Subject: A 10-litre spraying quadcopter for our dealers

Hello,

We make sprayers for vineyards and small farms and sell them through farm dealers. Their customers now ask for an electric crop-spraying quadcopter for plots too steep, wet or small for a tractor. We would like you to design one. We expect to build 300 a year.

It carries 10 L (10 kg) of liquid, delivers at least 2 L/min and treats a strip at least 3 m wide from 1.5 m above the crop. Take-off mass, with full tank and batteries, must stay under 25 kg. Full thrust on charged batteries must be at least 1.6 times that weight. With a full load it should hover for 10 minutes and keep a fifth of its charge.

Our dealers already stock the battery, so please use two of them: 22.2 V, 16 Ah, 190 x 77 x 65 mm, 1.9 kg each. Together they give 44.4 V and, at that voltage, 8 kW for a few seconds. They are swapped at every refill, by hand.

The aircraft works from a 2 m square pad. For the van it must pack into 900 x 900 mm and 650 mm high, by one person without tools. It stands on stubble, so we need 60 mm of clearance under everything but the landing gear. Expect landings at 3 g with a full tank. It lives in spray drift at 0 to 40 °C and gets rinsed every evening.

Parts and assembly should cost no more than €2,600 with batteries, and tooling no more than €30,000 in all.

We assemble in our own workshop. Around us are suppliers for castings, composites, machining, springs, sheet metal, extrusions, rubber, all the usual plastics moulding, tube work, electronics, plating and paint.

Kind regards,
Purchasing and product manager

## Design

## What 25 kg asks of four rotors

At the 25 kg limit the weight is 245 N, so each rotor carries 61 N in hover and must reach 98 N. A 3 g landing puts 184 N on each of four ground contacts. The liquid is 40% of the mass, so the tank sits on the centreline and trim changes little as it empties.

Two packs in series hold 44.4 V × 16 Ah = 710 Wh, of which 568 Wh may be used. Ten minutes therefore allows 3.4 kW.

## The choices that fix the layout

| Choice | Taken | Rejected, at the brief's limits |
|---|---|---|
| Rotor | 30 inch: 1.82 kW ideal, about 2.97 kW from the packs, 11.5 min | 24 inch: 3.7 kW, 9.2 min. 36 inch with the same 143 mm between discs: 1,972 mm across, 14 mm a side on the pad |
| Stowing | Arms fold flat round the body | Down: the arm would swing into the leg below it. Up: motors at 775 mm |
| Packs | Under the body, open to the rear | Under the canopy: its eight screws come out at each refill |
| Arms | Aluminium tube, 0.66 kg for all | Carbon of the same size saves 0.27 kg; the estimate of 22.9 kg is under the limit without that, so price decides |
| Nozzles | One under each motor | A 1.2 m boom exceeds the 900 mm stowed size unless it folds too |

The power figures assume a rotor figure of merit of 0.72 and 85% electrical efficiency.

Motors stand 905 mm apart, so the rotors span 1,667 mm. From the ground up come 74 mm of clearance, outlet elbow, tank (108 to 314 mm), battery bay, flat body and canopy, whose top is at about 545 mm.

## Turning the rotors

Hover needs about 1.9 N m at 3,000 rpm; the motor is rated at 2.5 N m. At 45 A and 0.095 N m/A it gives 4.3 N m, enough to turn the rotor at 4,170 rpm for an estimated 114 N. Four times 45 A at 44.4 V is 8 kW. The 80 A controllers are set to that limit.

The outrunner drives the hub directly. Its 12 mm shaft runs in two 6901 bearings; the upper one carries the thrust. A 48 g blade with its centre near 170 mm pulls 0.048 × 437² × 0.17 = 1.6 kN. An M4 bolt held in hub and strap takes that in double shear, at 62 MPa, and in bending, estimated at 200 MPa and still to be tested; it is therefore class 10.9. Nylon washers let the blade fold by hand.

## Carrying lift through a folding arm

The arm tube is 30 × 1.2 mm. At the hinge sleeve its turned end sees 114 N × 293 mm = 33 N m, or 46 MPa. The root tube has a 2 mm wall because the body clamps squeeze it; at the outer clamp it sees 51 N m, or 44 MPa.

The hinge lies 344 mm from the motor, almost the 345 mm from blade pivot to tip, so folded blades lie back along the arm. An upright 5 mm pin sits on one side and a sprung hook on the other. Lift puts 39 N m on the closed joint. Pin and hook pull at mid-height against the top of the butting ring, about 14 mm higher, so each takes roughly 1.4 kN. An eccentric catch pin sets the hook's play.

An arm that unlatches in flight brings the aircraft down, so each hook has a second lock: an M3 thumb screw in the inner hinge half, whose tip enters a hole in the hook. The two line up only when the hook is home; otherwise the screw stands 2 mm proud. If the hook is down but has missed its catch, the arm stays some 12° open, which shows. Five turns free the hook and leave the screw in its thread; sixteen take it out.

The eye on the outer hinge half has a wall of 1.5 mm. Bush press and full thrust together are estimated at 220 MPa. 6061-T6 yields at 240, too little for a part that holds an arm, so this half is of dearer 7075-T73, whose yield near 390 MPa gives a margin of 1.8.

## Ten litres that drain to one point

The tank is a funnel: an 8.7 L cylinder and a 5.1 L cone, less about 0.8 L of recesses, leaving 13 L to the brim. Ten litres leave air above. Four M6 hangers hold it, each gripped in a socket on a leg clamp, so its weight enters the body plate through four screws close to an arm clamp.

A bought diaphragm pump feeds four 110° fan tips: 2.36 L/min at 3 bar.

## Legs

Each skid is one bent 16 × 1.5 mm tube. At 3 g, 184 N × 134 mm = 25 N m bends and twists the leg at its clamp; taken as bending alone, that is 108 MPa against a yield near 190. If one skid takes the whole landing, it is 217 MPa and the leg bends for good, so the tube needs a thicker wall.

## Pieces and how they are made

| Pieces | Material | Process and what it asks |
|---|---|---|
| Inner hinge halves, mounts, hubs, clamps | 6061-T6 | Milled; at 300 a year no die is needed |
| Outer hinge halves | 7075-T73 | Milled |
| Latches | 7075-T6 | Milled |
| Body plates | 6061-T6, 1.5 mm | Cut flat |
| Body band, battery bay, bracket | 5052-H32 | Laser and bend; relieved corners |
| Arm tubes, crossbars | 6061-T6 | Sawn and drilled; arm ends turned to fit sockets |
| Skids | 5052-H32 tube | Bent as supplied, no heat treatment |
| Bell, base, drop rod | 6061-T6 | Turned, then milled |
| Yoke; shaft and hinge pin | S235; stainless 420 | Turned; the 420 is hardened and ground |
| Tank | HDPE | Rotational moulding; even wall, draft, moulded thread |
| Canopy | ABS | Vacuum formed; 5° draft |
| Tees, filler cap | PA6-GF30, PP | Small injection moulds |
| Skid rings | EPDM | Moulded |

Motor windings, magnets, blades, pump, nozzles, electronic units, fittings and fasteners are bought; the distribution board is made to drawing.

## Wires and hose through the fold

Three phase leads and a 6 mm hose run inside each arm. At the hinge they share a 12 mm braided sleeve that runs through two bell-mouthed guides. Folding draws out up to 45 mm; a coil in the arm tube holds 55 mm. The motor plugs in at the tube's open end. Liquid joints stay outside the electronics body.

## Building it and getting back in

Bay, leg saddles, skids and power electronics go on the lower plate. Each finished arm drops onto a dowel and is bolted down before the upper plate goes on. Canopy, tank, crossbars, propellers and packs follow. For service the tank comes off at three plugs, one hose tee, three cut cable ties and four pinch bolts, with the body shut. A quarter turn takes its filler neck past the front crossbar.

## Check against the brief

- 10 L: met, about 13 L to the brim.
- 2 L/min: to be tested; the tips pass 2.36 L/min at 3 bar, but pump pressure and hose losses are not yet measured.
- 3 m strip: to be tested. The fans alone spread over 5 m from 1.5 m; rotor wash will alter that.
- 25 kg: 22.9 kg by estimate; to be weighed.
- 1.6 times weight: to be tested; 4 × 114 N gives 1.86 at 25 kg.
- 10 min hover: to be tested; 11.5 min worked out at 25 kg.
- Stocked packs, hand swap: met. They take 155 mm of the bay's 164 mm and slide out behind one buckled strap.
- 8 kW at 44.4 V: just missed. The rotors' 180 A and the pump's 1.5 A make 8.06 kW, so the controllers must be set to 44 A, which lowers full thrust by about 2%, to 1.82 times the weight at 25 kg.
- 2 m pad: met, 1,667 mm.
- Stowed size: met, about 780 × 760 × 545 mm.
- Folding without tools: met; lock screws and latches open by hand, one arm at a time, so one person can do it.
- 60 mm clearance: met, 74 mm under the elbow.
- 3 g landing: to be tested, once the skids have a wall that bears a landing on one side.
- Drift, rinsing, 0 to 40 °C: to be tested. The body has seals and drain holes but no vents, so the plate must cool the controllers; how hot they get at 40 °C has to be worked out.
- Cost and tooling: not costed; quotes must be set against the €2,600 and €30,000 before release. Aluminium tube, a rotational mould and a formed canopy serve them.

Weak spots, all still open:

- The lock screws are only hand-tight and can be lost, so each is checked before take-off. Whether they stay tight while the rotors shake the arms must be tested before release.
- The 220 MPa in the hinge eye is an estimate, still to be tested. Before release the outer hinge half must pass a fatigue test.
- A folded arm is held only by hinge friction, about 0.8 N m, so it needs a strap for the van, which isn't in the model yet.
- Arm bending is estimated at 26 to 34 Hz, below hover at 37 Hz empty and 50 Hz full. The rotors pass through it, so blades are bought in balanced pairs. How much imbalance the arms bear there must be worked out.
- At 100 rpm/V, 4,170 rpm needs 41.7 V plus the windings' drop, so full thrust fades as the packs run down. The thrust left at a fifth of charge must be calculated.
- The tank has no baffles; slosh needs flight testing, and baffles must be added if it upsets the hover.

design.py (build123d, millimetres) builds the pieces and their assembly, and ends with product, the parts list, where each made piece names the folder of its shop programs. Its other words: bodies: what moves as one, the first standing still; joins: how the copies of a body hold; joints: a tree, each at 0 in the pose drawn; stops: copies that meet at the end of a range; springs: their two ends; cables: drawn only; order: each copy with the way it comes from, and how far; show: about six seconds of the product at work; carries: the load of its use; yearly: how many are made in a year; spec: the ratings, loads, sizes and flows of such a product; drives: what moves each axis; tools: tool points with their payload; balances: it walks, flies, swims or balances. Part 1 of 4:

FILE: design.py
"""Crop-spraying quadcopter: 10 L tank, four folding arms, 30 inch folding propellers."""

from functools import cache
from math import acos, asin, atan2, cos, degrees, hypot, radians, sin, sqrt, tan

from build123d import *


# Layout. The arms are numbered front left, front right, rear right, rear left.
ARM_NAMES = ("front left", "front right", "rear right", "rear left")
ARM_ANGLES = (225, 315, 45, 135)
ROTOR_ANGLES = (-12, 7, -46, 51)
BLADE_ANGLES = (-19, -8, 24, 25, 19, 14, -29, -29)
ROTOR_HANDS = (1, -1, 1, -1)  # 1 turns anticlockwise, seen from above
NOZZLE_SPACING = 905
MOTOR_R = NOZZLE_SPACING / sqrt(2)
HINGE_R = 296
ARM_Z = 431

# Drill sizes by thread
CLEAR = {3: 3.4, 4: 4.5, 5: 5.5}
WIDE = {3: 4.5, 4: 5.5}  # under a washer, where the screw goes into the tank, whose shrinkage scatters
CLOSE = {3: 3.1, 4: 4.1}  # where the screw or pin locates
PITCH = {3: 0.5, 4: 0.7, 5: 0.8, 6: 1.0}
WASHER = {3: (7, 3.2, 0.5), 4: (9, 4.3, 0.8)}  # ISO 7089
LEAD_IN = 0.5

# Body
BODY_X, BODY_Y, BODY_R = 173, 188, 223  # to the sides, the ends and the corner faces
BODY_GAP = 44
PLATE_T = 1.5
FLOOR_Z = ARM_Z - BODY_GAP / 2
BELLY_Z = FLOOR_Z - PLATE_T
DECK_Z = ARM_Z + BODY_GAP / 2 + PLATE_T
BAND_T, BAND_BEND, BAND_GAP = 1, 1.5, 0.2
TAB_W, TAB_PLAY = 20, 0.6
END_TABS, SIDE_TABS = (-100, 0, 100), (25, 115)
ARM_HOLE, ARM_LIFT = 33, 2  # the arm comes in lifted over its dowel
ANTENNA_X, ANTENNA_Z, ANTENNA_HOLE, ANTENNA_SPLAY = 84, 441, 6.5, 5
LAMP_X, LAMP_Z, LAMP_WINDOW = -43, 431, 18
HATCH, SIDE_WINDOW, REAR_WINDOW = (82, 92), (140, 36, 110), (135, 110, 66)  # in the upper plate
CLINCH_HOLE = {3: 4.2, 4: 5.4}
GROMMET, SENSOR_GROMMET = (6, 9), (3.5, 6)  # bore and hole
PUMP_LEAD_AT, SENSOR_LEADS_AT = (-150, -80), ((150, -80), (-150, 80))
BRANCH_X, BRANCH_DROP, HOSE_Y = 112, 22, 48  # the tees under the belly, and where their hoses rise through it
DRAIN_D, DRAIN_INSET = 3, 8
POWER_X, POWER_Y, POWER_BODY, POWER_SCREWS, POWER_POLES = 32, 160, (32, 16), 42, 16  # the packs' sockets
FUSE_Y, FUSE_BODY, FUSE_EAR_T, FUSE_SCREW_X, FUSE_STUDS = 120, (54, 22, 18), 4, 33, 30  # MIDI fuse holder
POST_Y, POST_D, POST_THREAD = 92, 6, 8  # the posts keep the upper plate from buckling, and stiffen the bracket's seat

# Canopy, measured up from its rim
CANOPY_Z, CANOPY_WALL, CANOPY_EDGE, CANOPY_SHOULDER = 450, 1.5, 3, 8
CANOPY_X, CANOPY_Y, CANOPY_R, CANOPY_DRAFT = 177, 192, 227, 5
CANOPY_H, CANOPY_ARCH, CANOPY_CROWN = 95, 294, 1200
NOSE_LEAN, NOSE_ROUND = 10, 24
SIDE_KNEE, SIDE_LEAN, SIDE_ROUND = 18, 27, 20
CHANNEL_HALF, CHANNEL_SLOPE = 35, 40
CHANNEL_FLOOR = ((200, 25), (120, 55), (50, 80), (0, 86))  # y, z
SCOOP_X, SCOOP_Y, SCOOP_R, SCOOP_LEANS, SCOOP_ROUND = 119, 127, 203, (12, 20, 34), 4
LEDGE_H = DECK_Z + CANOPY_WALL - CANOPY_Z
CANOPY_SCREW_R, CANOPY_SCREW_Y = 212, 21
SEAL_T = 3.2  # square sponge strip between band and rim

# Arm tubes and their clamps between the plates
TUBE_D = 30
TUBE_PLAY, TUBE_EDGE = 0.08, 0.3  # each end that goes into a socket is turned under size and chamfered
TUBE_WALL, ROOT_WALL = 1.2, 2  # the root bears the clamps' squeeze as well
ROOT_TUBE_L, ARM_TUBE_L = 135, 345
CLAMP_RS, CLAMP_W, CLAMP_T, CLAMP_BOLT_Y, CLAMP_GAP = (146, 191), 52, 8, 20.5, 0.3
CAP_SHOULDER, CAP_SHOULDER_ROUND, DECK_SCREW_Y = (13.5, 17.5), 3.2, 8.5
DOWEL_D, DOWEL_LS, DOWEL_FOOT, DOWEL_GRIP = 4, (10, 8), 1.2, 0.02  # the inner clamp's dowel reaches into the tube
COLLAR_D, COLLAR_L, RUBBER_GRIP = 38, 10, 1
PHASE_D, HOSE_D = 3.5, 6
PLUG_D = TUBE_D - 2 * ROOT_WALL + RUBBER_GRIP
PLUG_T, PLUG_LEADS, PLUG_HOSE = 4, ((-5.5, -4), (0, -4), (5.5, -4)), (0, 6)  # the rubber disc that shuts the root tube
SLACK_R, SLACK_TURNS, SLACK_END = 10.5, 2.75, MOTOR_R - 64
BRAID_D, BRAID_XS, BRAID_HOSE, BRAID_LEADS = 12, (-36, 80), (2.2, 0), ((3.5, 111), (2.6, 180), (3.5, 249))  # the sleeve over the fold, and the lanes in it as radius and angle
COUPLING, COUPLING_AT, COUPLING_LS, COUPLING_POLES = (22, 8), (-10, 0, -5.8), (16, 12, 8), 6.5  # the motor's plug, under the cross bolt; lengths of socket, plug and nose

# Folding hinge: x runs along the arm from the butting faces
SLEEVE_D, SLEEVE_BORE, SLEEVE_FILLET = 33, 24, 6.5
FORK_L, FORK_SOCKET, TONGUE_L, TONGUE_SOCKET = 63, 40, 51, 37
PIN_Y, PIN_D, KNUCKLE_R, KNUCKLE_RELIEF = -19.5, 5, 5, 5.75
FORK_H, FORK_GAP, TONGUE_H = 22, 12.4, 12
BLOCK_L, FORK_SLOPE, TONGUE_SLOPE, TONGUE_FLANK = 14, 30, 45, 7.5  # the knuckle's webs run back into the sleeves
FOLD = 120
FORK_DEPTH = KNUCKLE_R * (sin(radians(FORK_SLOPE)) + cos(radians(FORK_SLOPE)) * tan(radians((FOLD - FORK_SLOPE) / 2)))  # the tongue's flank meets the fork's floor when folded
BUSH_D, BUSH_GRIP, BUSH_BORE, BUSH_FLANGE = 7, 0.02, 5.05, (9.5, 1)  # a light press, p6 in H7, since the knuckle is thin
DRAG_WASHER, KNUCKLE_PLAY, CHEEK_LEAD = (10, 7.2, 1), 0.4, 1  # knuckle, flange and washer slide into the fork unloaded
KNUCKLE_ZS = (DRAG_WASHER[2] - FORK_GAP / 2, FORK_GAP / 2 - KNUCKLE_PLAY - BUSH_FLANGE[1])
BUSH_TOP, BUSH_L = FORK_GAP / 2 - KNUCKLE_PLAY, FORK_GAP - KNUCKLE_PLAY - 0.1
PEG_D, PEG_H, PEG_EDGE = 7.5, 9.5, 1  # the pin's head
PIN_KEY, PIN_LIFT, PIN_NECK, PIN_PLAY, PIN_TAIL, PIN_THREAD = (3, 2.5), 0.5, 6, 0.03, 4, (-21, -11.8)
DRAG_SPRING = (8, 4.2, 1.7)  # under the fork; the nut sets the discs to 420 N, so 0.8 N m hold a folded arm
GUIDE_THROAT, GUIDE_FLARE, GUIDE_MOUTH, GUIDE_ANGLE, GUIDE_FLANGE, GUIDE_PLAY = 15, 14, 22.4, 40, 1.5, 0.2
GUIDE_L = TONGUE_L - TONGUE_SOCKET - 0.5
KEY_L, KEY_DOG, KEY_HOLE, KEY_INSET, KEEL_W = 5, (2.5, 1.2), 2.6, 6, 6  # a set screw under each sleeve keys it to the end of its tube
KEEL_Z = KEY_DOG[1] - KEY_L - TUBE_D / 2
LUG_L, LUG_W, LUG_Z, LUG_ROUND, LUG_SCREW_Z, LUG_SPOT = 14, 10, -23, 10, -19, 7.5
SLIT_W, SLIT_Y, SLIT_SAW, SLIT_RUN, SLIT_CENTRE = 1.5, 1, 50, 8, -36  # off the middle, to leave more thread in the far jaw
EAR_H, EAR_TOP, EAR_ROUND, EAR_GAP, EAR_FLOOR = 20, 29, 8, 8.4, 17  # the side lug, in which the latch lies
LATCH_AT, CATCH_AT = (-7.5, 21), (7, 22)
CATCH_D, CATCH_THROW, CATCH_SEAT, CATCH_STEM, CATCH_ENDS, TOMMY_D = 5, 0.4, 6, 3, (-15, 13.5), 2
LATCH_T, LATCH_BORE, LATCH_BACK, LATCH_TAIL = 8, 4.05, 31, (-21, 22)
LATCH_NOSE, LATCH_RAMP, LATCH_BROW = 18.5, 40, 16
LATCH_REACH = hypot(LATCH_TAIL[0] - LATCH_AT[0], LATCH_TAIL[1] - LATCH_AT[1])
LATCH_SWING = degrees(asin((LATCH_TAIL[1] - LATCH_AT[1]) / LATCH_REACH) + asin((LATCH_AT[1] - SLEEVE_D / 2) / LATCH_REACH))
SPRING_X, SPRING_SEATS, SPRING_POCKET = -16, (15.5, 27), 6.4
SPRING_D, SPRING_WIRE, SPRING_COILS, SPRING_FREE = 6, 0.7, 6, 15  # 8 N fitted, 5 N at the tail
LOCK_AT, LOCK_L, LOCK_COLLAR, LOCK_HEAD, LOCK_OPEN = (-4, 25.5), 8, (6, 5), (12, 2.5), 5 * 360  # the thumb screw in the fork's upper ear; five turns draw its tip out of the latch
LOCK_OUT = 360 * (LOCK_L / PITCH[3] + 1)  # clear of its thread

# Motor mount: origin on the tube's axis, under the motor
MOUNT_L, MOUNT_W, MOUNT_TOP, FLANGE_W, FLANGE_T = 30, 35, 25, 54, 4
JAW_W, JAW_Z, JAW_SCREW_X, JAW_SCREW_Z = 22, -31, 11.5, -25
MOTOR_SCREWS = (18, 45)
PILOT_H, PILOT_BORE, PILOT_PLAY = 5, 20, 0.04
ROD_D, ROD_WALL, ROD_L, ROD_TOP, ROD_BOLT_Z = 12, 1, 124, -17, 5
ROD_BUSH_D, ROD_BUSH_L, ROD_ROOM, ROD_PIN_Z = 16, 8, 13, -20.5  # the rod hangs on a bolt and lies in rubber, so that the jaws close on the arm tube
FLARE_D, FLARE_ZS, FLARE_BLEND = 18, (18, 48), 120  # the rod widens into the nozzle; heights from its lower end
ROD_SLOT, ROD_SLOT_Z, ROD_SPOT, ROD_SEAT_X = (24, 6.5), 68, 7.5, -8  # the hose goes in by the slot, and runs down inside
SPIGOT_D, SPIGOT_L, SPIGOT_PLAY, INLET_DEPTH = 14, 20, 0.1, 10  # the nozzle's inlet, in the rod's end
VALVE_Z = -13

# Motor 8318
BEARING = (12, 24, 6)  # 6901, sealed, C3
SEAT_D, SLIDE_D, JOURNAL_D = BEARING[1] - 0.02, BEARING[1] + 0.02, BEARING[0] + 0.004  # N7 above, still tight at 85 C; a gap for retaining compound below; k5
PRELOAD_WASHER = (23.5, 20, 1)  # 2 free; it lifts the lower outer ring with 40 N while the compound cures
BEARING_ZS = (PILOT_H + PRELOAD_WASHER[2], 24)
BEARING_TOP = BEARING_ZS[1] + BEARING[2]
BASE_D, BASE_T, BASE_STEP_D, TOWER_D, TOWER_H, LIP_D = 87, 2.5, 61, 30, 32, 21
BASE_WELL_D, BASE_WELL_Z, BASE_DUCT_ARC, BASE_DUCT_W, BASE_THREAD = 51, 13, 70, 9.5, 8
BASE_VENTS, BASE_VENT_R, BASE_VENT_D, LEAD_VENTS = 24, 36.5, 6, (0, 15, 30)
STATOR_D, STATOR_BORE, STATOR_Z, STATOR_H, SLOTS, POLES = 83, 56, 11, 18, 36, 40
MOTOR_D, YOKE_BORE, YOKE_LEDGE, YOKE_Z, YOKE_H, MAGNET_BORE, GLUE_GAP = 90, 87.4, 86.6, 4, 32, 84, 0.06
BELL_Z, BELL_RIM, BELL_ROUND, BELL_CROWN, BELL_TOP = 33.5, 42, 5, 43, 44
BELL_BOSS_D, BELL_NOSE_D, BELL_RIBS, BELL_RIB_T, BELL_POCKET_D, BELL_POCKET_Z = 32, 15.5, 6, 3, 81, 40.5
SHAFT_HEAD, SHAFT_THREAD, PRESS = (16, 3), 10, 0.04
SPACER_D, SPACER_BORE, SHAFT_WASHER = 15.5, 12.1, (15, 5.3, 1.2)
SHAFT_END = BEARING_ZS[0] + 0.5  # short of the washer, so that the screw clamps both inner rings and their spacer

# Propeller
HUB_D, HUB_T, HUB_BORE, HUB_FILLET = 34, 7, 8, 4.5  # the centre boss
HUB_NECK_W, HUB_POST_XS, HUB_EAR_R, HUB_EAR_ZS = 14, (18.5, 24), 11.5, (3, 9.5)
HUB_SCREW_R, HUB_SCREW_Z, HUB_SPOT, HUB_PILOT_H = 11.5, 4, 6, SHAFT_HEAD[1] + 0.3
NUT_POCKET = (12, 7.2, 3.5)
PIVOT_R, STRAP_T, STRAP_HOLE, STRAP_HOLES = 36, 3, 6, (-HUB_SCREW_R, 0, HUB_SCREW_R)
PIVOT_BOLT_L, PIVOT_SHANK, WAVE_GAP = 22, 14, 0.7  # three threads stand out of the locknut
WASHER_T, ROOT_T, ROOT_R, ROOT_TANG, PIVOT_SLEEVE_D, PIVOT_PLAY = 1.6, 5, 11.5, 14, 8, 0.08
BLADE_Z = HUB_EAR_ZS[1] + WASHER_T + ROOT_T / 2
STRAP_Z = HUB_EAR_ZS[1] + 2 * WASHER_T + ROOT_T + WAVE_GAP
HUB_POST_TOP = STRAP_Z - 0.2
BLADE_LAND, BLADE_CAMBER = 0.8, 0.035
BLADE_ROWS = (  # radius, leading edge y and z, chord, twist, thickness
    (41, 9, 0, 18, 0, 4.4), (50, 11, 0.2, 22, 2, 4.4), (70, 19, 2.5, 48, 15, 4.4), (90, 23, 5, 65, 19, 4.3),
    (120, 25, 6, 67, 17, 4.1), (160, 24, 5.5, 62, 13.5, 3.7), (220, 20, 3.5, 52, 10, 3.1), (280, 14, 1.5, 41, 8, 2.6),
    (330, 9, 0.5, 33, 6.5, 2.1), (358, 5, -0.5, 28, 6, 1.8), (372, 2, 0.5, 24, 6, 1.6), (381, -4, 4.5, 13, 6, 1.4))
POST_CORNER = Vector(HUB_POST_XS[1] - PIVOT_R, HUB_NECK_W / 2)  # from the pivot; the root's flank stops on it, either way
BLADE_FOLD = round(degrees(atan2(POST_CORNER.Y, POST_CORNER.X) - asin(ROOT_R / POST_CORNER.length)), 1)

# Landing gear
LEG_D, LEG_WALL, LEG_BEND = 16, 1.5, 48
LEG_Z, LEG_END_R, LEG_KNEE_R = BELLY_Z - 10, 186, 269
SKID_X, SKID_Y, RING_D, RING_L, RING_Y = 292, 232, 26, 20, 165
LEG_CLAMP_R, LEG_CLAMP_W, LEG_CLAMP_CORNER, SADDLE_H, LEG_CAP_H = 201, 32, 3, BELLY_Z - LEG_Z, 11
SADDLE_XS, CAP_XS, GROOVE_END, GROOVE_ROUND = (-23, 23), (-17, 23), -21.5, 6
HOLDER_W, HOLDER_L, HOLDER_H, HOLDER_ROOT = 13, 11, 16, 4.5  # the slit socket on each saddle, which grips a hanger
PINCH_OFFSET, PINCH_DROP = 5.3, 7  # its bolt, from the hanger's axis and from the plate
SADDLE_BOLTS, CAP_BOLTS, LEG_BOLT_Y = (-18.5, 10), (-11, 18), 12
CROSSBAR_Z, CROSSBAR_L, CROSSBAR_WALL = 124, 500, 1
TEE_D, TEE_L, TEE_ARM, TEE_BOLT_X, TEE_BOSS, TEE_GAP, TEE_DRAFT = 22, 26, 36, 26, (8, 12.5), 0.2, 5
KNEE = Vector(LEG_KNEE_R / sqrt(2), LEG_KNEE_R / sqrt(2), LEG_Z)
HEEL = Vector(SKID_X, SKID_Y, RING_D / 2)
LEG_UP = (KNEE - HEEL).normalized()
TEE_AT = HEEL + LEG_UP * ((CROSSBAR_Z - HEEL.Z) / LEG_UP.Z)
TEE_NORMAL = Vector(0, LEG_UP.Z, -LEG_UP.Y).normalized()
LEG_SPLAY = degrees(asin(-LEG_UP.X))

# Tank: heights from the floor
TANK_R, TANK_TOP, TANK_RIM, TANK_WALL, TANK_DRAFT = 197, 314, 10, 2.2, 2
TANK_PARTING = TANK_TOP - TANK_RIM
CONE_TOP, CONE_KNEE, SUMP_R, SUMP_TOP, SUMP_Z, TANK_EDGE = 238, 22, 31, 122, 108, 6
NECK_Y, NECK_D, NECK_Z, NECK_TOP, NECK_ROOT = -202, 76, 250, 329, 2.5
NECK_BORE, FINISH_D, FINISH_L = 66, 73.6, 11.5  # the neck's threaded end, under the cap
NECK_PITCH, THREAD_TURNS, THREAD_DROP, THREAD_CREST, THREAD_FLANK, THREAD_PLAY = 4, 1.25, 2.5, 0.8, 30, 0.2  # right-handed
FLUTE_R, FLUTE_DEPTH, FLUTE_ROUND = 30, 15, 3
WEB_R, WEB_W, WEB_H = 179, 11, 14  # the melt bridges from each hanger's boss to its flute, whose wall takes the load in shear: 2 MPa when full
BEAD_X, BEAD_L, BEAD_R, BEAD_DEPTH = 55, 280, 20, 5
SHELF_Y, SHELF_Z = 95, 232  # the flat for the pump
SEAT_ANGLE, SEAT_R, SEAT_Z, SEAT_SIZE, SEAT_SCREWS = 218, 156, 219, (28, 58), 36  # the recess for the foot of the pump's controller
CLIP_ANGLE, CLIP_R, CLIP_Z, CLIP_PAD = 125, 82, 152, (30, 26)  # the seat of the clip that holds the pump's lead
HANGER_R, HANGER_D, HANGER_FOOT, HANGER_FLATS, HANGER_STUD = 172, 8, (14.6, 4, 7), 13, 9
HANGER_PLAY, HANGER_GROOVE = 0.05, (6.4, 5)  # the pinch bolt passes through the groove (root and round), so a slack clamp can't drop the tank
HANGER_L = BELLY_Z - TANK_TOP
SENSOR_ANGLE, SENSOR_R = 233.5, 176
PUMP_Y, PUMP_SCREWS, PUMP_PORT_Z, PUMP_FOOT = 132, (60, 42), -20, 3
METER_AT, METER_SCREWS, FOOT_T, FOOT_W = (-86, PUMP_Y), 36, 4, 12
BARREL_AT, BARREL_TILT, BARREL_D, BARREL_XS = (-4, 0, -26), 22, 17, (-16, 11)  # the pump's controller, from the middle of its foot
BARREL_LID, BARREL_POSTS, BARREL_POST_D, BARREL_STUB_D = (20, 4), 14, 7, 7
BARREL_STUBS = (((-24, 0, -4.5), (-1, 0, 0)), ((-21, 0, 7), (-1, 0, 1)), ((19, 0, -6), (1, 0, 0)))  # tip and direction: service port, lead in, lead out
INSERT_SIZES = {3: (4.2, 7.5, 6), 4: (5.2, 9.5, 8), 6: (12, 13, 10.5)}  # by thread: the pocket's diameter and depth, and the length of thread
HEAT_SET, INSERT_KNURL = {3: (7, 0.6), 4: (8, 0.6)}, 0.4  # the small inserts: their flanges, on which the units bear, and the knurl's excess over the pocket
INSERT_ROUND, BOSS_ROOT = 1.2, 1.5
OUTLET_HOLE, OUTLET_FLANGE, OUTLET_SPIGOT, OUTLET_THREAD = 20, (26, 6), 4, (14, 1.5)
ELBOW_DROP, ELBOW_REACH, PORT_REACH = 17, 28, 19
TEE_FITTING_AT, TEE_FITTING_TILT, UNION_AT, UNION_TURN, COLLET_L = (-109, -104, 358), 48, (112, -104, 361), 243, 3
LEAD_PLUG_AT, LEAD_PLUG_WAY = (-147, -160, 292), (-0.3, 0, -1)
SIGNAL_PLUG, SIGNAL_PLUGS_AT = (8, 26), (((0, -149, 322), (1, 0, 0)), ((-135, 160, 330), (-0.2, -0.5, 1)))  # in the leads of level sensor and flow meter
PUMP_LEAD_D, SENSOR_LEAD_D, BUNCH_D = 4, 3.5, 5.4
LEAD_TIES, SENSOR_TIE = ((354, 210), (339, 245)), (348, 315)  # on the front hangers: height, and the side that the lead lies on
SMALL_TIE, LARGE_TIE = (2.5, 1, 3.5), (4.8, 1.3, 4.6)  # width, thickness and the head's height
PUMP_GLAND, CLIP_W, CLIP_T, CLIP_REACH = (-31, -10, -31), 8, 1, 7.5
CAP_D, CAP_H, CAP_WALL, CAP_RIBS = 90, 17, 2, 24
VENT_STEM, VENT_UMBRELLA, AIR_HOLES, AIR_HOLE_R, AIR_HOLE_D = 2, 12, 3, 3.5, 1.5
GASKET_D, GASKET_BORE, GASKET_T, GASKET_SQUEEZE = NECK_D, 64, 2, 0.3
CAP_Z = NECK_TOP + GASKET_T - GASKET_SQUEEZE + CAP_WALL - CAP_H

# Battery bay
BAY_W, BAY_FRONT, BAY_Z, BAY_T, BAY_BEND, BAY_FLANGE = 166, -140, 318, 1.2, 1.2, 18
BAY_HOLE, BAY_HOLE_PITCH, BAY_HOLE_ZS = 28, 45, (21, 61)
BAY_SCREW_X, BAY_SCREW_YS = 72, (-125, -35, 35, 125)
BAY_EAR_Y, BAY_EAR_ZS, BAY_EAR_ROOT = 135, (50, 76), 8  # the side walls run on as girders to the rear arm clamps, so that the packs don't rock on the plate
PACK, PACK_ROUND, PACK_X, PACK_LEAD_Z = (77, 190, 65), 2, 39, 373
BAY_REAR = PACK[1] / 2 - 15  # the packs stand out of the mouth, for the fingers
STOP_W, STOP_H, STOP_RELIEF = 80, 24, 3  # a tab bent up from the floor, ahead of both packs
BELT_Z, BELT_W, BELT_T, BUCKLE = 33, 25, 1.2, (40, 30, 10)  # the strap across the mouth
LOOP_Y, LOOP_BAR, LOOP_RISE, LOOP_SPAN, LOOP_FOOT, LOOP_STUDS = 74, 4, 8, 32, (10, 2), 44  # its footman loops
PACK_PAD, PACK_PAD_LEAD = (150, 20, 26), 30  # foam that holds the packs down
FLOOR_WINDOW, FLOOR_WINDOW_YS = (50, 50), (-45, 30)

# Electronics
BOARD_HALF, BOARD_CORNER, BOARD_T, BOARD_SCREWS, BOARD_HOLE = 58, 56, 2, ((50, 0), (-50, 0), (0, 50), (0, -50)), 3.2
STANDOFF_H = 8
BOARD_Z = BELLY_Z + STANDOFF_H
XT60_R, XT60_POLES, XT60_PIN = 46, 7.2, 4.5
BOARD_LEADS = {"battery": ((12, 36), (-12, 36)), "pump": ((-42, -10), (-42, 10)), "power module": ((42, -10), (42, 10))}  # plus, minus
LEAD_HOLES = {"battery": 4.8, "pump": 1.5, "power module": 1.5}
ESC_R, ESC_SIZE = 96, (62, 34, 15)
PHASE_SOCKET, PHASE_SOCKET_Z = (17, 14), 23  # on the speed controller; its mouth is over the middle
PHASE_PLUG, PHASE_NOSE, PHASE_PLUG_CUP, PHASE_POLE_R = (15, 14), (13, 8), 4, 4
BRACKET_W, BRACKET_TOP, BRACKET_H, BRACKET_FOOT, BRACKET_FLANGE = 56, 176, 24, 20, 12
BRACKET_SCREW, BRACKET_POST_HOLE = (100, 18), 7
DAMPER, DAMPER_PITCH = (12, 4), (54, 28)
MODULE_X, GNSS_Y, RADIO_Y = 63, -135, -140


def spot(point, direction=(0, 0, 1)):
    """A place at the point, with z along the direction."""
    return Location(Plane(origin=point, z_dir=direction))


def polar(radius, angle, z=0):
    return Vector(radius * cos(radians(angle)), radius * sin(radians(angle)), z)


def outline(points, plane=Plane.XZ):
    """A closed sketch through the points; a third number rounds that corner."""
    with BuildSketch() as flat:
        with BuildLine():
            Polyline([p[:2] for p in points], close=True)
        make_face()
        for x, y, *radius in points:
            if radius:
                fillet(flat.vertices().sort_by_distance((x, y, 0))[0], radius[0])
    face = flat.face()
    return plane * (face if face.normal_at().Z > 0 else -face)


def both_sides(right):
    """The points of an outline's right half, and their mirror image."""
    return right + [(-p[0], *p[1:]) for p in reversed(right)]


def octagon(half_x, half_y, corner):
    reach = corner * sqrt(2)
    side, end = (half_x, reach - half_x), (reach - half_y, half_y)
    return [(sx * x, sy * y) for sx, sy in ((1, 1), (-1, 1), (-1, -1), (1, -1)) for x, y in (side, end)[:: sx * sy]]


def on_diagonals(radius, across):
    """Points at a radius along each arm, to both sides of it."""
    return [(polar(radius, angle) + polar(side * across, angle + 90)) for angle in ARM_ANGLES for side in (1, -1)]


def drill(start, direction, diameter, depth):
    """A flat-bottomed hole in the piece that is being built."""
    with Locations(spot(start, direction)):
        Cylinder(diameter / 2, depth, align=(Align.CENTER, Align.CENTER, Align.MIN), mode=Mode.SUBTRACT)


def boss(start, direction, diameter, height):
    with Locations(spot(start, direction)):
        Cylinder(diameter / 2, height, align=(Align.CENTER, Align.CENTER, Align.MIN))


def lead_in(mouth, direction, diameter, size=LEAD_IN):
    with Locations(spot(mouth, direction)):
        Cone(diameter / 2 + size, diameter / 2 - size / 2, 1.5 * size, align=(Align.CENTER, Align.CENTER, Align.MIN), mode=Mode.SUBTRACT)


STANDING = (Align.CENTER, Align.CENTER, Align.MIN)
HANGING = (Align.CENTER, Align.CENTER, Align.MAX)
UP, DOWN = (0, 0, 1), (0, 0, -1)


# Canopy


def canopy_sides(inset):
    """Seen from the front: walls that stand at the draft up to a knee and lean in above it."""
    draft, slope, top = tan(radians(CANOPY_DRAFT)), tan(radians(SIDE_LEAN)), CANOPY_H + 10
    low = CANOPY_X - inset / cos(radians(CANOPY_DRAFT))
    high = CANOPY_X + SIDE_KNEE * (slope - draft) - inset / cos(radians(SIDE_LEAN))
    knee = (high - low) / (slope - draft)
    right = [(low + 30 * draft, -30), (low - knee * draft, knee, SIDE_ROUND - inset), (high - top * slope, top)]
    return outline(both_sides(right))


def scoop_section(height, inset):
    x, y, r = (size - (height - LEDGE_H) * tan(radians(lean)) - inset / cos(radians(lean)) for size, lean in zip((SCOOP_X, SCOOP_Y, SCOOP_R), SCOOP_LEANS))
    far = CANOPY_Y + 20
    return outline([(x, far), (x, r * sqrt(2) - x), (r * sqrt(2) - y, y), (far, y), (far, far)], Plane.XY.offset(height))


def canopy_scoops(inset):
    """The four corner facets, each with a ledge for two screws."""
    with BuildPart() as scoops:
        loft([scoop_section(LEDGE_H - inset, inset), scoop_section(LEDGE_H + 74, inset)], ruled=True)
        inner = [e for e in scoops.edges() if max(e.center().X, e.center().Y) < CANOPY_Y + 19 and e.center().Z < LEDGE_H + 70]
        fillet(inner, SCOOP_ROUND + inset)
        mirror(about=Plane.XZ)
        mirror(about=Plane.YZ)
    return scoops.part


def canopy_channel(inset):
    """The trough along the middle."""
    run = 30 / tan(radians(CHANNEL_SLOPE))
    half = CHANNEL_HALF + inset * tan(radians(CHANNEL_SLOPE / 2))
    floor = Edge.make_spline([(0, -y, z) for y, z in CHANNEL_FLOOR] + [(0, y, z) for y, z in CHANNEL_FLOOR[-2::-1]])
    points = [floor @ (i / 8) - Vector(1, 0, 0).cross(floor % (i / 8)) * inset for i in range(9)]
    with BuildPart() as channel:
        loft([outline([(-half, p.Z), (half, p.Z), (half + run, p.Z + 30), (-half - run, p.Z + 30)], Plane.XZ.offset(-p.Y)) for p in points])
    return channel.part


@cache
def canopy_form(inset=0):
    """The canopy as a solid that runs on below its rim; with an inset, the room under it."""
    arch = Axis((0, 0, CANOPY_H - CANOPY_ARCH), (1, 0, 0))
    with BuildSketch(Plane.XZ) as crown:
        with Locations((0, CANOPY_H - CANOPY_CROWN)):
            Circle(CANOPY_CROWN - inset)
        with Locations((0, arch.position.Z)):
            Rectangle(2 * CANOPY_X + 40, 2 * CANOPY_ARCH, align=(Align.CENTER, Align.MIN), mode=Mode.INTERSECT)
    nose, lean = CANOPY_Y - inset / cos(radians(NOSE_LEAN)), tan(radians(NOSE_LEAN))
    corner, draft = CANOPY_R - inset, 40 * tan(radians(CANOPY_DRAFT))
    with BuildPart() as form:
        revolve(crown.sketch.face().rotate(arch, -80), arch, 160)
        extrude(outline([(nose + 40 * lean, -40), (nose - 120 * lean, 120), (120 * lean - nose, 120), (-nose - 40 * lean, -40)], Plane.YZ), CANOPY_X + 10, both=True, mode=Mode.INTERSECT)
        fillet([e for e in form.edges() if abs(e.center().X) < 1 and e.center().Z > 0], NOSE_ROUND - inset)
        extrude(canopy_sides(inset), CANOPY_Y + 20, both=True, mode=Mode.INTERSECT)
        fillet([e for e in form.edges() if abs(e.center().Y) < 1 and e.center().Z > CANOPY_H / 2], CANOPY_SHOULDER - inset)
        for angle in ARM_ANGLES:
            extrude(outline([(corner + draft, -40), (corner + 80, -40), (corner + 80, 40), (corner - draft, 40)]).rotate(Axis.Z, angle), 100, both=True, mode=Mode.SUBTRACT)
        add(canopy_scoops(inset), mode=Mode.SUBTRACT)
        add(canopy_channel(inset), mode=Mode.SUBTRACT)
        fillet([e for e in form.edges().filter_by(GeomType.LINE) if abs(e.center().Z - LEDGE_H + inset) < 1e-3], CANOPY_EDGE - inset)
    return form.part


def make_canopy():
    with BuildPart() as canopy:
        add(canopy_form())
        add(canopy_form(CANOPY_WALL), mode=Mode.SUBTRACT)
        split(bisect_by=Plane.XY)
        for point in on_diagonals(CANOPY_SCREW_R, CANOPY_SCREW_Y):
            drill(point, UP, CLEAR[3], 2 * LEDGE_H)
    return canopy.part


# Tank


def inset_profile(points, inset):
    """A half section about z, from the bottom up, drawn in by the inset on all sides but the axis."""
    chain = [Vector(0, points[0][1]), *(Vector(p[:2]) for p in points), Vector(0, points[-1][1])]
    inward = [Vector(0, 0, 1).cross(b - a).normalized() for a, b in zip(chain, chain[1:])]
    corners = []
    for point, before, after in zip(points, inward, inward[1:]):
        moved = Vector(point[:2]) + (before + after) * (inset / (1 + before.dot(after)))
        corners.append((moved.X, moved.Y, *(radius - inset * (1 if before.cross(after).Z > 0 else -1) for radius in point[2:])))
    return outline([(0, corners[0][1]), *corners, (0, corners[-1][1])])


def tank_inserts():
    """Thread, mouth and inward direction of each brass insert."""
    seat, across = polar(SEAT_R, SEAT_ANGLE, SEAT_Z), polar(SEAT_SCREWS / 2, SEAT_ANGLE + 90)
    return (
        [(6, polar(HANGER_R, angle, TANK_TOP), DOWN) for angle in ARM_ANGLES]
        + [(4, Vector(sx * PUMP_SCREWS[0] / 2, PUMP_Y + sy * PUMP_SCREWS[1] / 2, SHELF_Z), UP) for sx in (1, -1) for sy in (1, -1)]
        + [(3, Vector(METER_AT[0], METER_AT[1] + side * METER_SCREWS / 2, SHELF_Z), UP) for side in (1, -1)]
        + [(3, seat + across * side, UP) for side in (1, -1)]
        + [(3, polar(SENSOR_R, SENSOR_ANGLE, TANK_TOP), DOWN), (3, polar(CLIP_R, CLIP_ANGLE, CLIP_Z), UP)]
    )


def tank_pad(radius, angle, height, size, inset):
    """A level seat under the cone."""
    with BuildPart() as pad:
        with BuildSketch(Plane(polar(radius, angle, height + inset), x_dir=polar(1, angle))):
            RectangleRounded(size[0] - 2 * inset, size[1] - 2 * inset, TANK_EDGE + 2 - inset)
        extrude(amount=30, taper=-10)
        fillet(pad.edges().group_by(Axis.Z)[0], TANK_EDGE - 1 - inset)
    return pad.part


def tank_recess(inset):
    """A level seat in the cone."""
    with BuildPart() as recess:
        with BuildSketch(Plane(polar(SEAT_R, SEAT_ANGLE, SEAT_Z + inset), x_dir=polar(1, SEAT_ANGLE))):
            with Locations((-SEAT_SIZE[0] / 2 - inset, 0)):
                RectangleRounded(2 * SEAT_SIZE[0], SEAT_SIZE[1] + 2 * inset, TANK_EDGE + 2 + inset, align=(Align.MIN, Align.CENTER))
        extrude(amount=30, dir=DOWN, taper=-10)
        fillet(recess.edges().group_by(Axis.Z)[-1], TANK_EDGE - 2 + inset)
    return recess.part


def tank_boss(radius, depth, inset):
    """An insert's peg or, with an inset, the boss that covers it; its root is blended into the wall."""
    root = [(radius + inset, -1), (radius + inset, inset), (radius, inset, BOSS_ROOT)] if inset else [(radius, -1)]
    return Solid.revolve(outline([(0, -1), *root, (radius, depth, INSERT_ROUND + inset), (0, depth)]), 360, Axis.Z)


def moulded_thread(root, crest, top):
    """A ridge about z that winds down from the height of its upper end; the radii are those of the wall and of the ridge's crest."""
    foot = root + (0.4 if root > crest else -0.4)
    half, bottom = THREAD_CREST / 2 + abs(crest - foot) * tan(radians(THREAD_FLANK)), top - THREAD_TURNS * NECK_PITCH
    ridge = outline([(foot, bottom - half), (crest, bottom - THREAD_CREST / 2), (crest, bottom + THREAD_CREST / 2), (foot, bottom + half)])
    with BuildPart() as thread:
        sweep(ridge, Edge.make_helix(NECK_PITCH, top - bottom, root, center=(0, 0, bottom)), is_frenet=True)
    return thread.part


@cache
def tank_form(inset=0):
    """The tank as a solid; with an inset, the room inside."""
    draft = tan(radians(TANK_DRAFT))
    drop, step = (TANK_PARTING - CONE_TOP) * draft, NECK_TOP - FINISH_L
    body = [(SUMP_R - 2, SUMP_Z, TANK_EDGE), (SUMP_R, SUMP_TOP, TANK_EDGE), (TANK_R - drop, CONE_TOP, CONE_KNEE), (TANK_R + TANK_RIM * draft, TANK_TOP, TANK_RIM)]
    neck = [(NECK_D / 2 - 2, NECK_Z, TANK_RIM), (NECK_D / 2, TANK_PARTING - 4), (NECK_D / 2, step - 2), (FINISH_D / 2, step), (FINISH_D / 2, NECK_TOP)]
    flute = [(0, CONE_TOP - 30), *[(FLUTE_R + inset + abs(z - TANK_PARTING + 2) * draft, z) for z in (CONE_TOP - 30, TANK_PARTING - 2, TANK_TOP + 5)], (0, TANK_TOP + 5)]
    wall, lean = SHELF_Y - inset, 100 * tan(radians(5))
    with BuildPart() as form:
        revolve(inset_profile(body, inset))
        with Locations((0, NECK_Y)):
            add(Solid.revolve(inset_profile(neck, inset), 360, Axis.Z).rotate(Axis.Z, 90))
        fillet(form.edges(Select.NEW), NECK_ROOT + inset)
        with PolarLocations(TANK_R + FLUTE_R - FLUTE_DEPTH, 4, ARM_ANGLES[0]):
            add(Solid.revolve(outline(flute), 360, Axis.Z), mode=Mode.SUBTRACT)
        fillet(form.edges(Select.NEW), FLUTE_ROUND - inset)
        add(tank_recess(inset), mode=Mode.SUBTRACT)
        add(tank_pad(CLIP_R, CLIP_ANGLE, CLIP_Z, CLIP_PAD, inset))
        for side in (1, -1):  # beads that stiffen the top
            with Locations(spot((side * BEAD_X, 0, TANK_TOP + BEAD_R - BEAD_DEPTH), (0, 1, 0))):
                reach, radius = BEAD_L / 2 + inset, BEAD_R + inset
                add(Solid.revolve(outline([(0, -reach), (radius, -reach, radius - 1), (radius, reach, radius - 1), (0, reach)]), 360, Axis.Z), mode=Mode.SUBTRACT)
        shelf = [(wall, SHELF_Z + inset, TANK_EDGE + inset), (TANK_R + 10, SHELF_Z + inset), (TANK_R + 10, SHELF_Z - 100), (wall - lean, SHELF_Z + inset - 100)]
        extrude(outline(shelf, Plane.YZ), TANK_R, both=True, mode=Mode.SUBTRACT)
        for thread, mouth, way in tank_inserts():  # the full wall closes over each pocket
            with Locations(spot(mouth, way)):
                add(tank_boss(INSERT_SIZES[thread][0] / 2 + inset, INSERT_SIZES[thread][1] + inset, inset), mode=Mode.SUBTRACT)
            if thread in HEAT_SET and not inset:
                drill(mouth, way, *HEAT_SET[thread])
        if inset:
            with Locations([spot(polar(WEB_R, angle, TANK_TOP), DOWN) for angle in ARM_ANGLES]):
                add(tank_boss(WEB_W / 2, WEB_H, inset), mode=Mode.SUBTRACT)
        else:
            with Locations((0, NECK_Y)):
                add(moulded_thread(FINISH_D / 2, NECK_D / 2, NECK_TOP - THREAD_DROP))
    return form.part


def make_tank():
    with BuildPart() as tank:
        add(tank_form())
        add(tank_form(TANK_WALL), mode=Mode.SUBTRACT)
        drill((0, NECK_Y, NECK_TOP), DOWN, NECK_BORE, 2 * TANK_WALL)
        drill((0, 0, SUMP_Z), UP, OUTLET_HOLE, 2 * TANK_WALL)
    return tank.part


# Blades: origin on the pivot, x along the blade


def blade_point(row, along, side):
    """A point of a section: along runs from the leading edge, side is 1 above and -1 below."""
    radius, y, z, chord, twist, thickness = row
    depth = BLADE_LAND / 2 + (thickness - BLADE_LAND) * 1.3 * sqrt(along) * (1 - along)
    camber = BLADE_CAMBER * chord * 4 * along * (1 - along) * min(twist / 6, 1)
    return Vector(radius - PIVOT_R, y - chord * along * cos(radians(twist)), z - chord * along * sin(radians(twist)) + camber + side * depth)


CHORD_STEPS = (0, 0.03, 0.12, 0.3, 0.55, 0.8, 1)


def blade_section(row):
    upper, lower = ([blade_point(row, along, side) for along in CHORD_STEPS] for side in (1, -1))
    curves = [Edge.make_spline(points, parameters=[sqrt(along) for along in CHORD_STEPS]) for points in (upper, lower)]
    return Face(Wire([curves[0], Edge.make_line(upper[-1], lower[-1]), curves[1], Edge.make_line(lower[0], upper[0])]))


@cache
def make_blade():
    """Anticlockwise, 30 x 9.5 inch, of carbon laminate; the hole is the bore of its bonded steel bush."""
    with BuildPart() as blade:
        with BuildSketch():
            Circle(ROOT_R)
            Rectangle(ROOT_TANG, 2 * ROOT_R, align=(Align.MIN, Align.CENTER))
        extrude(amount=ROOT_T / 2, both=True)
        chamfer(blade.edges().filter_by(Axis.Y).group_by(Axis.X)[-1], 0.8)
        loft([blade_section(row) for row in BLADE_ROWS])
        Hole((PIVOT_SLEEVE_D + PIVOT_PLAY) / 2)
    return blade.part


def make_blade_clockwise():
    with BuildPart() as blade:
        add(mirror(make_blade(), Plane.XZ, mode=Mode.PRIVATE))
    return blade.part


# Body


def body_outline():
    return outline([(*corner, BAND_T + BAND_BEND) for corner in octagon(BODY_X, BODY_Y, BODY_R)], Plane.XY)


def plate_blank():
    """The outline of both plates, with notches for the band's tabs."""
    with BuildSketch() as blank:
        add(body_outline())
        with Locations([(x, side * BODY_Y) for x in END_TABS for side in (1, -1)]):
            Rectangle(TAB_W + TAB_PLAY, 2 * BAND_T + TAB_PLAY, mode=Mode.SUBTRACT)
        with Locations([(sx * BODY_X, sy * y) for y in SIDE_TABS for sx in (1, -1) for sy in (1, -1)]):
            Rectangle(2 * BAND_T + TAB_PLAY, TAB_W + TAB_PLAY, mode=Mode.SUBTRACT)
    return blank.sketch


CLAMPS = [Rot(0, 0, angle) * Pos(radius, 0, 0) for angle in ARM_ANGLES for radius in CLAMP_RS]
CLAMP_BOLTS, DECK_SCREWS = ([(clamp * Pos(0, side * y)).position for clamp in CLAMPS for side in (1, -1)] for y in (CLAMP_BOLT_Y, DECK_SCREW_Y))
LEG_SCREWS = [point for shift in SADDLE_BOLTS for point in on_diagonals(LEG_CLAMP_R + shift, LEG_BOLT_Y)]
HANGERS = [polar(HANGER_R, angle) for angle in ARM_ANGLES]
BRANCHES = [Vector(side * BRANCH_X, 0) for side in (1, -1)]
GROMMETS = [PUMP_LEAD_AT, *[(sx * BRANCH_X, sy * HOSE_Y) for sx in (1, -1) for sy in (1, -1)]]
DRAINS = [point for side in (1, -1) for point in ((side * (BODY_X - DRAIN_INSET), 0), (0, side * (BODY_Y - DRAIN_INSET)))]
POSTS = [point for side in (1, -1) for point in (Vector(0, side * POST_Y), Vector(side * BRACKET_SCREW[0], 0))]
FUSE_SCREWS = [Vector(side * FUSE_SCREW_X, FUSE_Y) for side in (1, -1)]
BAY_SCREWS = [Vector(side * BAY_SCREW_X, y) for side in (1, -1) for y in BAY_SCREW_YS]
CANOPY_SCREWS = on_diagonals(CANOPY_SCREW_R, CANOPY_SCREW_Y)
BRACKET_SCREWS = [Vector(sx * BRACKET_SCREW[0], sy * BRACKET_SCREW[1]) for sx in (1, -1) for sy in (1, -1)]
SOCKET_SCREWS = [Vector(sx * POWER_X + side * POWER_SCREWS / 2, POWER_Y) for sx in (1, -1) for side in (1, -1)]


def make_lower_plate():
    with BuildPart() as plate:
        extrude(plate_blank(), PLATE_T)
        with Locations(CLAMP_BOLTS + FUSE_SCREWS):
            Hole(CLINCH_HOLE[4] / 2)
        with Locations(LEG_SCREWS + BAY_SCREWS + BRANCHES):
            Hole(CLEAR[4] / 2)
        with Locations(CLAMPS):
            Hole(DOWEL_D / 2 + 0.1)
        with Locations(*BOARD_SCREWS):
            Hole(CLINCH_HOLE[3] / 2)
        with Locations(SOCKET_SCREWS + POSTS):
            Hole(CLEAR[3] / 2)
        with Locations(*GROMMETS):
            Hole(GROMMET[1] / 2)
        with Locations(*SENSOR_LEADS_AT):
            Hole(SENSOR_GROMMET[1] / 2)
        with Locations(*DRAINS):
            Hole(DRAIN_D / 2)
        with BuildSketch():
            with Locations((POWER_X, POWER_Y), (-POWER_X, POWER_Y)):
                RectangleRounded(*POWER_BODY, 1)
        extrude(amount=PLATE_T, mode=Mode.SUBTRACT)
    return plate.part


def make_upper_plate():
    with BuildPart() as plate:
        extrude(plate_blank(), PLATE_T)
        with BuildSketch():
            add(outline([(*corner, 12) for corner in octagon(HATCH[0], HATCH[0], HATCH[1])], Plane.XY))
            with GridLocations(2 * SIDE_WINDOW[0], 0, 2, 1):
                RectangleRounded(*SIDE_WINDOW[1:], 12)
            with Locations((0, REAR_WINDOW[0])):
                RectangleRounded(*REAR_WINDOW[1:], 12)
        extrude(amount=PLATE_T, mode=Mode.SUBTRACT)
        with Locations(DECK_SCREWS):
            Hole(CLEAR[4] / 2)
        with Locations(POSTS):
            Hole(CLEAR[3] / 2)
        with Locations(CANOPY_SCREWS + BRACKET_SCREWS):
            Hole(CLINCH_HOLE[3] / 2)
    return plate.part


def make_body_post():
    with BuildPart() as post:
        Cylinder(POST_D / 2, BODY_GAP, align=STANDING)
        for end, way in (((0, 0, 0), UP), ((0, 0, BODY_GAP), DOWN)):
            drill(end, way, 3, POST_THREAD)
            drill(end, way, 3 - PITCH[3], POST_THREAD + 2)
    return post.part


def make_rear_band():
    """Half of the band, drawn at the front, its middle at z = 0. Its seams and tabs are bedded in silicone."""
    with BuildPart() as band:
        with BuildSketch():
            add(body_outline())
            offset(amount=-BAND_T, mode=Mode.SUBTRACT)
            split(bisect_by=Plane.XZ.offset(BAND_GAP))
        extrude(amount=BODY_GAP / 2, both=True)
        with Locations([(x, BAND_T / 2 - BODY_Y) for x in END_TABS]):
            Box(TAB_W, BAND_T, BODY_GAP + 2 * PLATE_T)
        with Locations([(side * (BODY_X - BAND_T / 2), -y) for y in SIDE_TABS for side in (1, -1)]):
            Box(BAND_T, TAB_W, BODY_GAP + 2 * PLATE_T)
        for angle in ARM_ANGLES[:2]:
            drill(polar(BODY_R - 5, angle, ARM_LIFT / 2), polar(1, angle), ARM_HOLE, 10)
    return band.part


def make_front_band():
    with BuildPart() as band:
        add(make_rear_band())
        with BuildSketch(Plane.XZ.offset(BODY_Y)):
            with Locations((ANTENNA_X, ANTENNA_Z - ARM_Z), (-ANTENNA_X, ANTENNA_Z - ARM_Z)):
                Circle(ANTENNA_HOLE / 2)
            with Locations((LAMP_X, LAMP_Z - ARM_Z)):
                RectangleRounded(LAMP_WINDOW, LAMP_WINDOW, 2)
        extrude(amount=2 * BAND_T, both=True, mode=Mode.SUBTRACT)
    return band.part

def make_canopy_seal():
    """Stuck round the band; the canopy's rim squeezes it by a third."""
    with BuildPart() as seal:
        with BuildSketch():
            add(body_outline())
            offset(amount=SEAL_T)
            add(body_outline(), mode=Mode.SUBTRACT)
        extrude(amount=SEAL_T)
    return seal.part


def clamp_half():
    """The tube runs along x through the origin."""
    with BuildPart() as clamp:
        with Locations((0, 0, CLAMP_GAP)):
            Box(CLAMP_T, CLAMP_W, BODY_GAP / 2 - CLAMP_GAP, align=STANDING)
        Cylinder(TUBE_D / 2, 2 * CLAMP_T, rotation=(0, 90, 0), mode=Mode.SUBTRACT)
        with GridLocations(0, 2 * CLAMP_BOLT_Y, 1, 2):
            Hole(CLEAR[4] / 2)
    return clamp.part


def make_arm_clamp():
    """The lower half, drawn upside down; a dowel sets it on the plate."""
    with BuildPart() as clamp:
        add(clamp_half())
        Hole((DOWEL_D - DOWEL_GRIP) / 2)
    return clamp.part


def make_arm_clamp_cap():
    """The upper half. The clamp's bolts bear on its shoulders, so that the arm is fast before the upper plate is screwed on."""
    y, z = CAP_SHOULDER
    with BuildPart() as cap:
        add(clamp_half())
        for side in (1, -1):
            step = [(side * y, z, CAP_SHOULDER_ROUND), (side * CLAMP_W, z), (side * CLAMP_W, BODY_GAP), (side * y, BODY_GAP)]
            extrude(outline(step, Plane.YZ), CLAMP_T, both=True, mode=Mode.SUBTRACT)
        with GridLocations(0, 2 * DECK_SCREW_Y, 1, 2):
            Hole(4 / 2)
    return cap.part


BAY_CORNER = BAY_BEND + BAY_T + 1  # what a tray's corners lose to the bends' relief


def make_bracket():
    """The bridge over the hatch that carries the flight controller. Its flanges keep it from drumming at the blades' beat."""
    top, foot, half, outer = BRACKET_TOP / 2, BRACKET_TOP / 2 + BRACKET_FOOT, BRACKET_W / 2, BAY_BEND + BAY_T
    under, hem = BRACKET_H - BAY_T, BRACKET_H - BRACKET_FLANGE
    leg = [(top - BAY_T, under, BAY_BEND), (top - BAY_T, 0, outer), (foot, 0), (foot, BAY_T), (top, BAY_T, BAY_BEND), (top, BRACKET_H, outer)]
    flange = [(half - BAY_T, under, BAY_BEND), (half - BAY_T, hem), (half, hem), (half, BRACKET_H, outer)]
    with BuildPart() as bracket:
        extrude(outline(both_sides(leg)), half - BAY_CORNER, both=True)
        extrude(outline(both_sides(flange), Plane.YZ), top - BAY_CORNER, both=True)
        with Locations(BRACKET_SCREWS):
            Hole(CLEAR[3] / 2)
        with GridLocations(2 * BRACKET_SCREW[0], 0, 2, 1):
            Hole(BRACKET_POST_HOLE / 2)
    return bracket.part


BAY_H = BELLY_Z - BAY_Z
BAY_SIDE_HOLES = [(y * BAY_HOLE_PITCH, z) for y in (-2.5, -1.5, -0.5, 0.5) for z in BAY_HOLE_ZS]
BAY_FRONT_HOLES = [(x * BAY_HOLE_PITCH, z) for x in (-1, 0, 1) for z in BAY_HOLE_ZS]
STOP_Y = -PACK[1] / 2
STOP_WINDOW = (STOP_W + 2 * STOP_RELIEF, STOP_H + STOP_RELIEF)
BAY_STUDS = [(LOOP_Y, BELT_Z + side * LOOP_STUDS / 2) for side in (1, -1)]
BAY_MOUTH = [(BAY_REAR, -1), (BAY_REAR, BAY_EAR_ZS[0], BAY_EAR_ROOT), (BAY_EAR_Y, BAY_EAR_ZS[1]), (BAY_EAR_Y + 1, BAY_EAR_ZS[1]), (BAY_EAR_Y + 1, -1)]


def make_battery_bay():
    """Origin under the middle of the packs, which slide in from the rear against a stop."""
    half, outer = BAY_W / 2, BAY_BEND + BAY_T
    right = [(half, 0, outer), (half, BAY_H, outer), (half - BAY_FLANGE, BAY_H), (half - BAY_FLANGE, BAY_H - BAY_T), (half - BAY_T, BAY_H - BAY_T, BAY_BEND), (half - BAY_T, BAY_T, BAY_BEND)]
    wall = lambda y, top: [(y + BAY_CORNER, 0), (y + BAY_CORNER, BAY_T), (y + BAY_T, BAY_T, BAY_BEND), (y + BAY_T, top), (y, top), (y, 0, outer)]
    with BuildPart() as bay:
        extrude(outline(both_sides(right), Plane.XZ.offset(-BAY_EAR_Y)), BAY_EAR_Y - BAY_FRONT - BAY_CORNER)
        extrude(outline(BAY_MOUTH, Plane.YZ), BAY_W, both=True, mode=Mode.SUBTRACT)
        extrude(outline(wall(BAY_FRONT, BAY_H - 1), Plane.YZ), half - BAY_CORNER, both=True)
        with BuildSketch(Plane.XZ.offset(-BAY_FRONT)):
            with Locations(BAY_FRONT_HOLES):
                Circle(BAY_HOLE / 2)
        extrude(amount=2 * BAY_T, both=True, mode=Mode.SUBTRACT)
        with BuildSketch(Plane.YZ):
            with Locations(BAY_SIDE_HOLES):
                Circle(BAY_HOLE / 2)
            with Locations(BAY_STUDS):
                Circle(3 / 2)
        extrude(amount=BAY_W, both=True, mode=Mode.SUBTRACT)
        with BuildSketch():
            with Locations([(side * PACK_X, y) for side in (1, -1) for y in FLOOR_WINDOW_YS]):
                RectangleRounded(*FLOOR_WINDOW, 8)
            with Locations((0, STOP_Y - BAY_T + BAY_CORNER)):
                Rectangle(*STOP_WINDOW, align=(Align.CENTER, Align.MAX))
        extrude(amount=BAY_T, mode=Mode.SUBTRACT)
        extrude(outline(wall(STOP_Y - BAY_T, STOP_H), Plane.YZ), STOP_W / 2, both=True)
        for point in BAY_SCREWS:
            drill(point + Vector(0, 0, BAY_H), DOWN, CLINCH_HOLE[4], BAY_T)
    return bay.part


def make_pack_pad():
    """Hangs from the origin, along x; its rear end slopes to lead the pack in."""
    length, width, height = PACK_PAD
    with BuildPart() as pad:
        extrude(outline([(-length / 2, 0), (length / 2, 0), (length / 2 - PACK_PAD_LEAD, -height), (-length / 2, -height)]), width / 2, both=True)
    return pad.part


def make_board():
    """Power distribution board."""
    with BuildPart() as board:
        extrude(outline(octagon(BOARD_HALF, BOARD_HALF, BOARD_CORNER), Plane.XY), BOARD_T)
        with Locations(*BOARD_SCREWS):
            Hole(BOARD_HOLE / 2)
        with Locations(on_diagonals(XT60_R, XT60_POLES / 2)):
            Hole(XT60_PIN / 2)
        for lead, pads in BOARD_LEADS.items():
            with Locations(*pads):
                Hole(LEAD_HOLES[lead] / 2)
    return board.part


# Arms


def tube(diameter, wall, length):
    """Along x from the origin."""
    with BuildPart() as stock:
        with BuildSketch(Plane.YZ):
            Circle(diameter / 2)
            Circle(diameter / 2 - wall, mode=Mode.SUBTRACT)
        extrude(amount=length)
    return stock.part


def end_profile(socket):
    """A tube's end as it is turned for a socket of that depth: radius, and distance from the end."""
    radius, run = (TUBE_D - TUBE_PLAY) / 2, socket + 0.5
    return [(radius - TUBE_EDGE, 0), (radius, TUBE_EDGE), (radius, run), (TUBE_D / 2 + 1, run + 3)]


def turn_end(end, direction, socket):
    with Locations(spot(end, direction)):
        add(Solid.revolve(outline([*end_profile(socket), (TUBE_D / 2 + 1, 0)]), 360, Axis.Z), mode=Mode.SUBTRACT)


ROOT_TUBE_R = HINGE_R - FORK_L + FORK_SOCKET - ROOT_TUBE_L
ROOT_TUBE_HOLES = ((CLAMP_RS[0] - ROOT_TUBE_R, CLOSE[4]), (ROOT_TUBE_L - KEY_INSET, KEY_HOLE))  # underneath, for the clamp's dowel and the fork's key screw


def make_root_tube():
    with BuildPart() as root:
        add(tube(TUBE_D, ROOT_WALL, ROOT_TUBE_L))
        turn_end((ROOT_TUBE_L, 0, 0), (-1, 0, 0), FORK_SOCKET)
        for x, diameter in ROOT_TUBE_HOLES:
            drill((x, 0, 0), DOWN, diameter, TUBE_D)
    return root.part


def make_tube_grommet():
    """Shuts the root tube's mouth against spray, and grips the leads and the hose."""
    with BuildPart() as grommet:
        Cylinder(PLUG_D / 2, PLUG_T, align=STANDING)
        with Locations(*PLUG_LEADS):
            Hole(PHASE_D / 2)
        with Locations(PLUG_HOSE):
            Hole(HOSE_D / 2)
    return grommet.part


ARM_TUBE_BOLT = MOTOR_R - HINGE_R - (TONGUE_L - TONGUE_SOCKET)


def make_arm_tube():
    with BuildPart() as arm:
        add(tube(TUBE_D, TUBE_WALL, ARM_TUBE_L))
        turn_end((0, 0, 0), (1, 0, 0), TONGUE_SOCKET)
        turn_end((ARM_TUBE_L, 0, 0), (-1, 0, 0), MOUNT_L)
        drill((KEY_INSET, 0, 0), DOWN, KEY_HOLE, TUBE_D)
        drill((ARM_TUBE_BOLT, -TUBE_D, 0), (0, 1, 0), CLOSE[3], 2 * TUBE_D)
        lead_in((ARM_TUBE_L, 0, 0), (-1, 0, 0), TUBE_D - 2 * TUBE_WALL)  # wires and hose leave here
    return arm.part


def make_collar():
    return tube(COLLAR_D, (COLLAR_D - TUBE_D + RUBBER_GRIP) / 2, COLLAR_L)


ROD_PIN_H = ROD_L - ROD_TOP + ROD_PIN_Z
ROD_PIN_WAYS = [polar(1, angle) for angle in ARM_ANGLES[2:]]  # one hole for the arms of each diagonal
ROD_OUTSIDE = [(ROD_D / 2, ROD_L), (ROD_D / 2, FLARE_ZS[1], FLARE_BLEND), (FLARE_D / 2, FLARE_ZS[0], FLARE_BLEND), (FLARE_D / 2, 0)]
ROD_BORE = [(SPIGOT_D / 2 + LEAD_IN, 0), (SPIGOT_D / 2, LEAD_IN), (SPIGOT_D / 2, SPIGOT_L + 1), (ROD_D / 2 - ROD_WALL, SPIGOT_L + 9)]
ROD_CENTRE = [(ROD_D / 2 - ROD_WALL + TUBE_EDGE, ROD_L), (ROD_D / 2 - ROD_WALL, ROD_L - TUBE_EDGE / tan(radians(30)))]


def make_drop_rod():
    """It stands on its wide end; slot and screw face outboard, toward -x."""
    with BuildPart() as rod:
        revolve(outline([*ROD_OUTSIDE, *ROD_BORE, *ROD_CENTRE[::-1]]))
        with BuildSketch(Plane.YZ):
            with Locations((0, ROD_SLOT_Z)):
                SlotOverall(*ROD_SLOT, rotation=90)
        extrude(amount=-ROD_D, mode=Mode.SUBTRACT)
        drill((0, 0, ROD_BOLT_Z), (-1, 0, 0), CLEAR[4], FLARE_D)
        drill((ROD_SEAT_X, 0, ROD_BOLT_Z), (-1, 0, 0), ROD_SPOT, FLARE_D)
        for way in ROD_PIN_WAYS:
            drill(Vector(0, 0, ROD_PIN_H) - way * ROD_D, way, CLOSE[3], 2 * ROD_D)
    return rod.part


ROD_BUSH_WALL = (ROD_BUSH_D - ROD_D + RUBBER_GRIP) / 2


def make_rod_bush():
    return tube(ROD_BUSH_D, ROD_BUSH_WALL, ROD_BUSH_L)


def round_section(diameter):
    with BuildSketch() as section:
        Circle(diameter / 2)
    return section.face()


def keel_section():
    """The sleeve, drawn down along two tangents to the flat that takes the key screw."""
    corner = Vector(KEEL_W / 2, KEEL_Z)
    foot = polar(SLEEVE_D / 2, degrees(atan2(corner.Y, corner.X) + acos(SLEEVE_D / 2 / corner.length)))
    with BuildSketch() as section:
        Circle(SLEEVE_D / 2)
        add(outline(both_sides([(foot.X, foot.Y), (corner.X, corner.Y)]), Plane.XY))
    return section.face()


def blended(core, *blocks):
    """A section across the arm, with blocks (y from, y to, z from, z to) blended on."""
    with BuildSketch() as section:
        add(core)
        for y0, y1, z0, z1 in blocks:
            with Locations((y0, z0)):
                Rectangle(y1 - y0, z1 - z0, align=Align.MIN)
        roots = [v for v in section.vertices() if v.distance_to(core) < 1e-4 and all(v.distance_to(old) > 1e-4 for old in core.vertices())]
        if roots:
            fillet(roots, SLEEVE_FILLET)
    return Plane.YZ * section.face()


def knuckle_section(height):
    return blended(round_section(SLEEVE_D), (PIN_Y - KNUCKLE_R, 0, -height / 2, height / 2), (0, EAR_TOP, -EAR_H / 2, EAR_H / 2))


def lug_section():
    return blended(keel_section(), (-LUG_W / 2, LUG_W / 2, LUG_Z, 0))


def jaw_section():
    return blended(round_section(MOUNT_W), (-JAW_W / 2, JAW_W / 2, JAW_Z, 0))
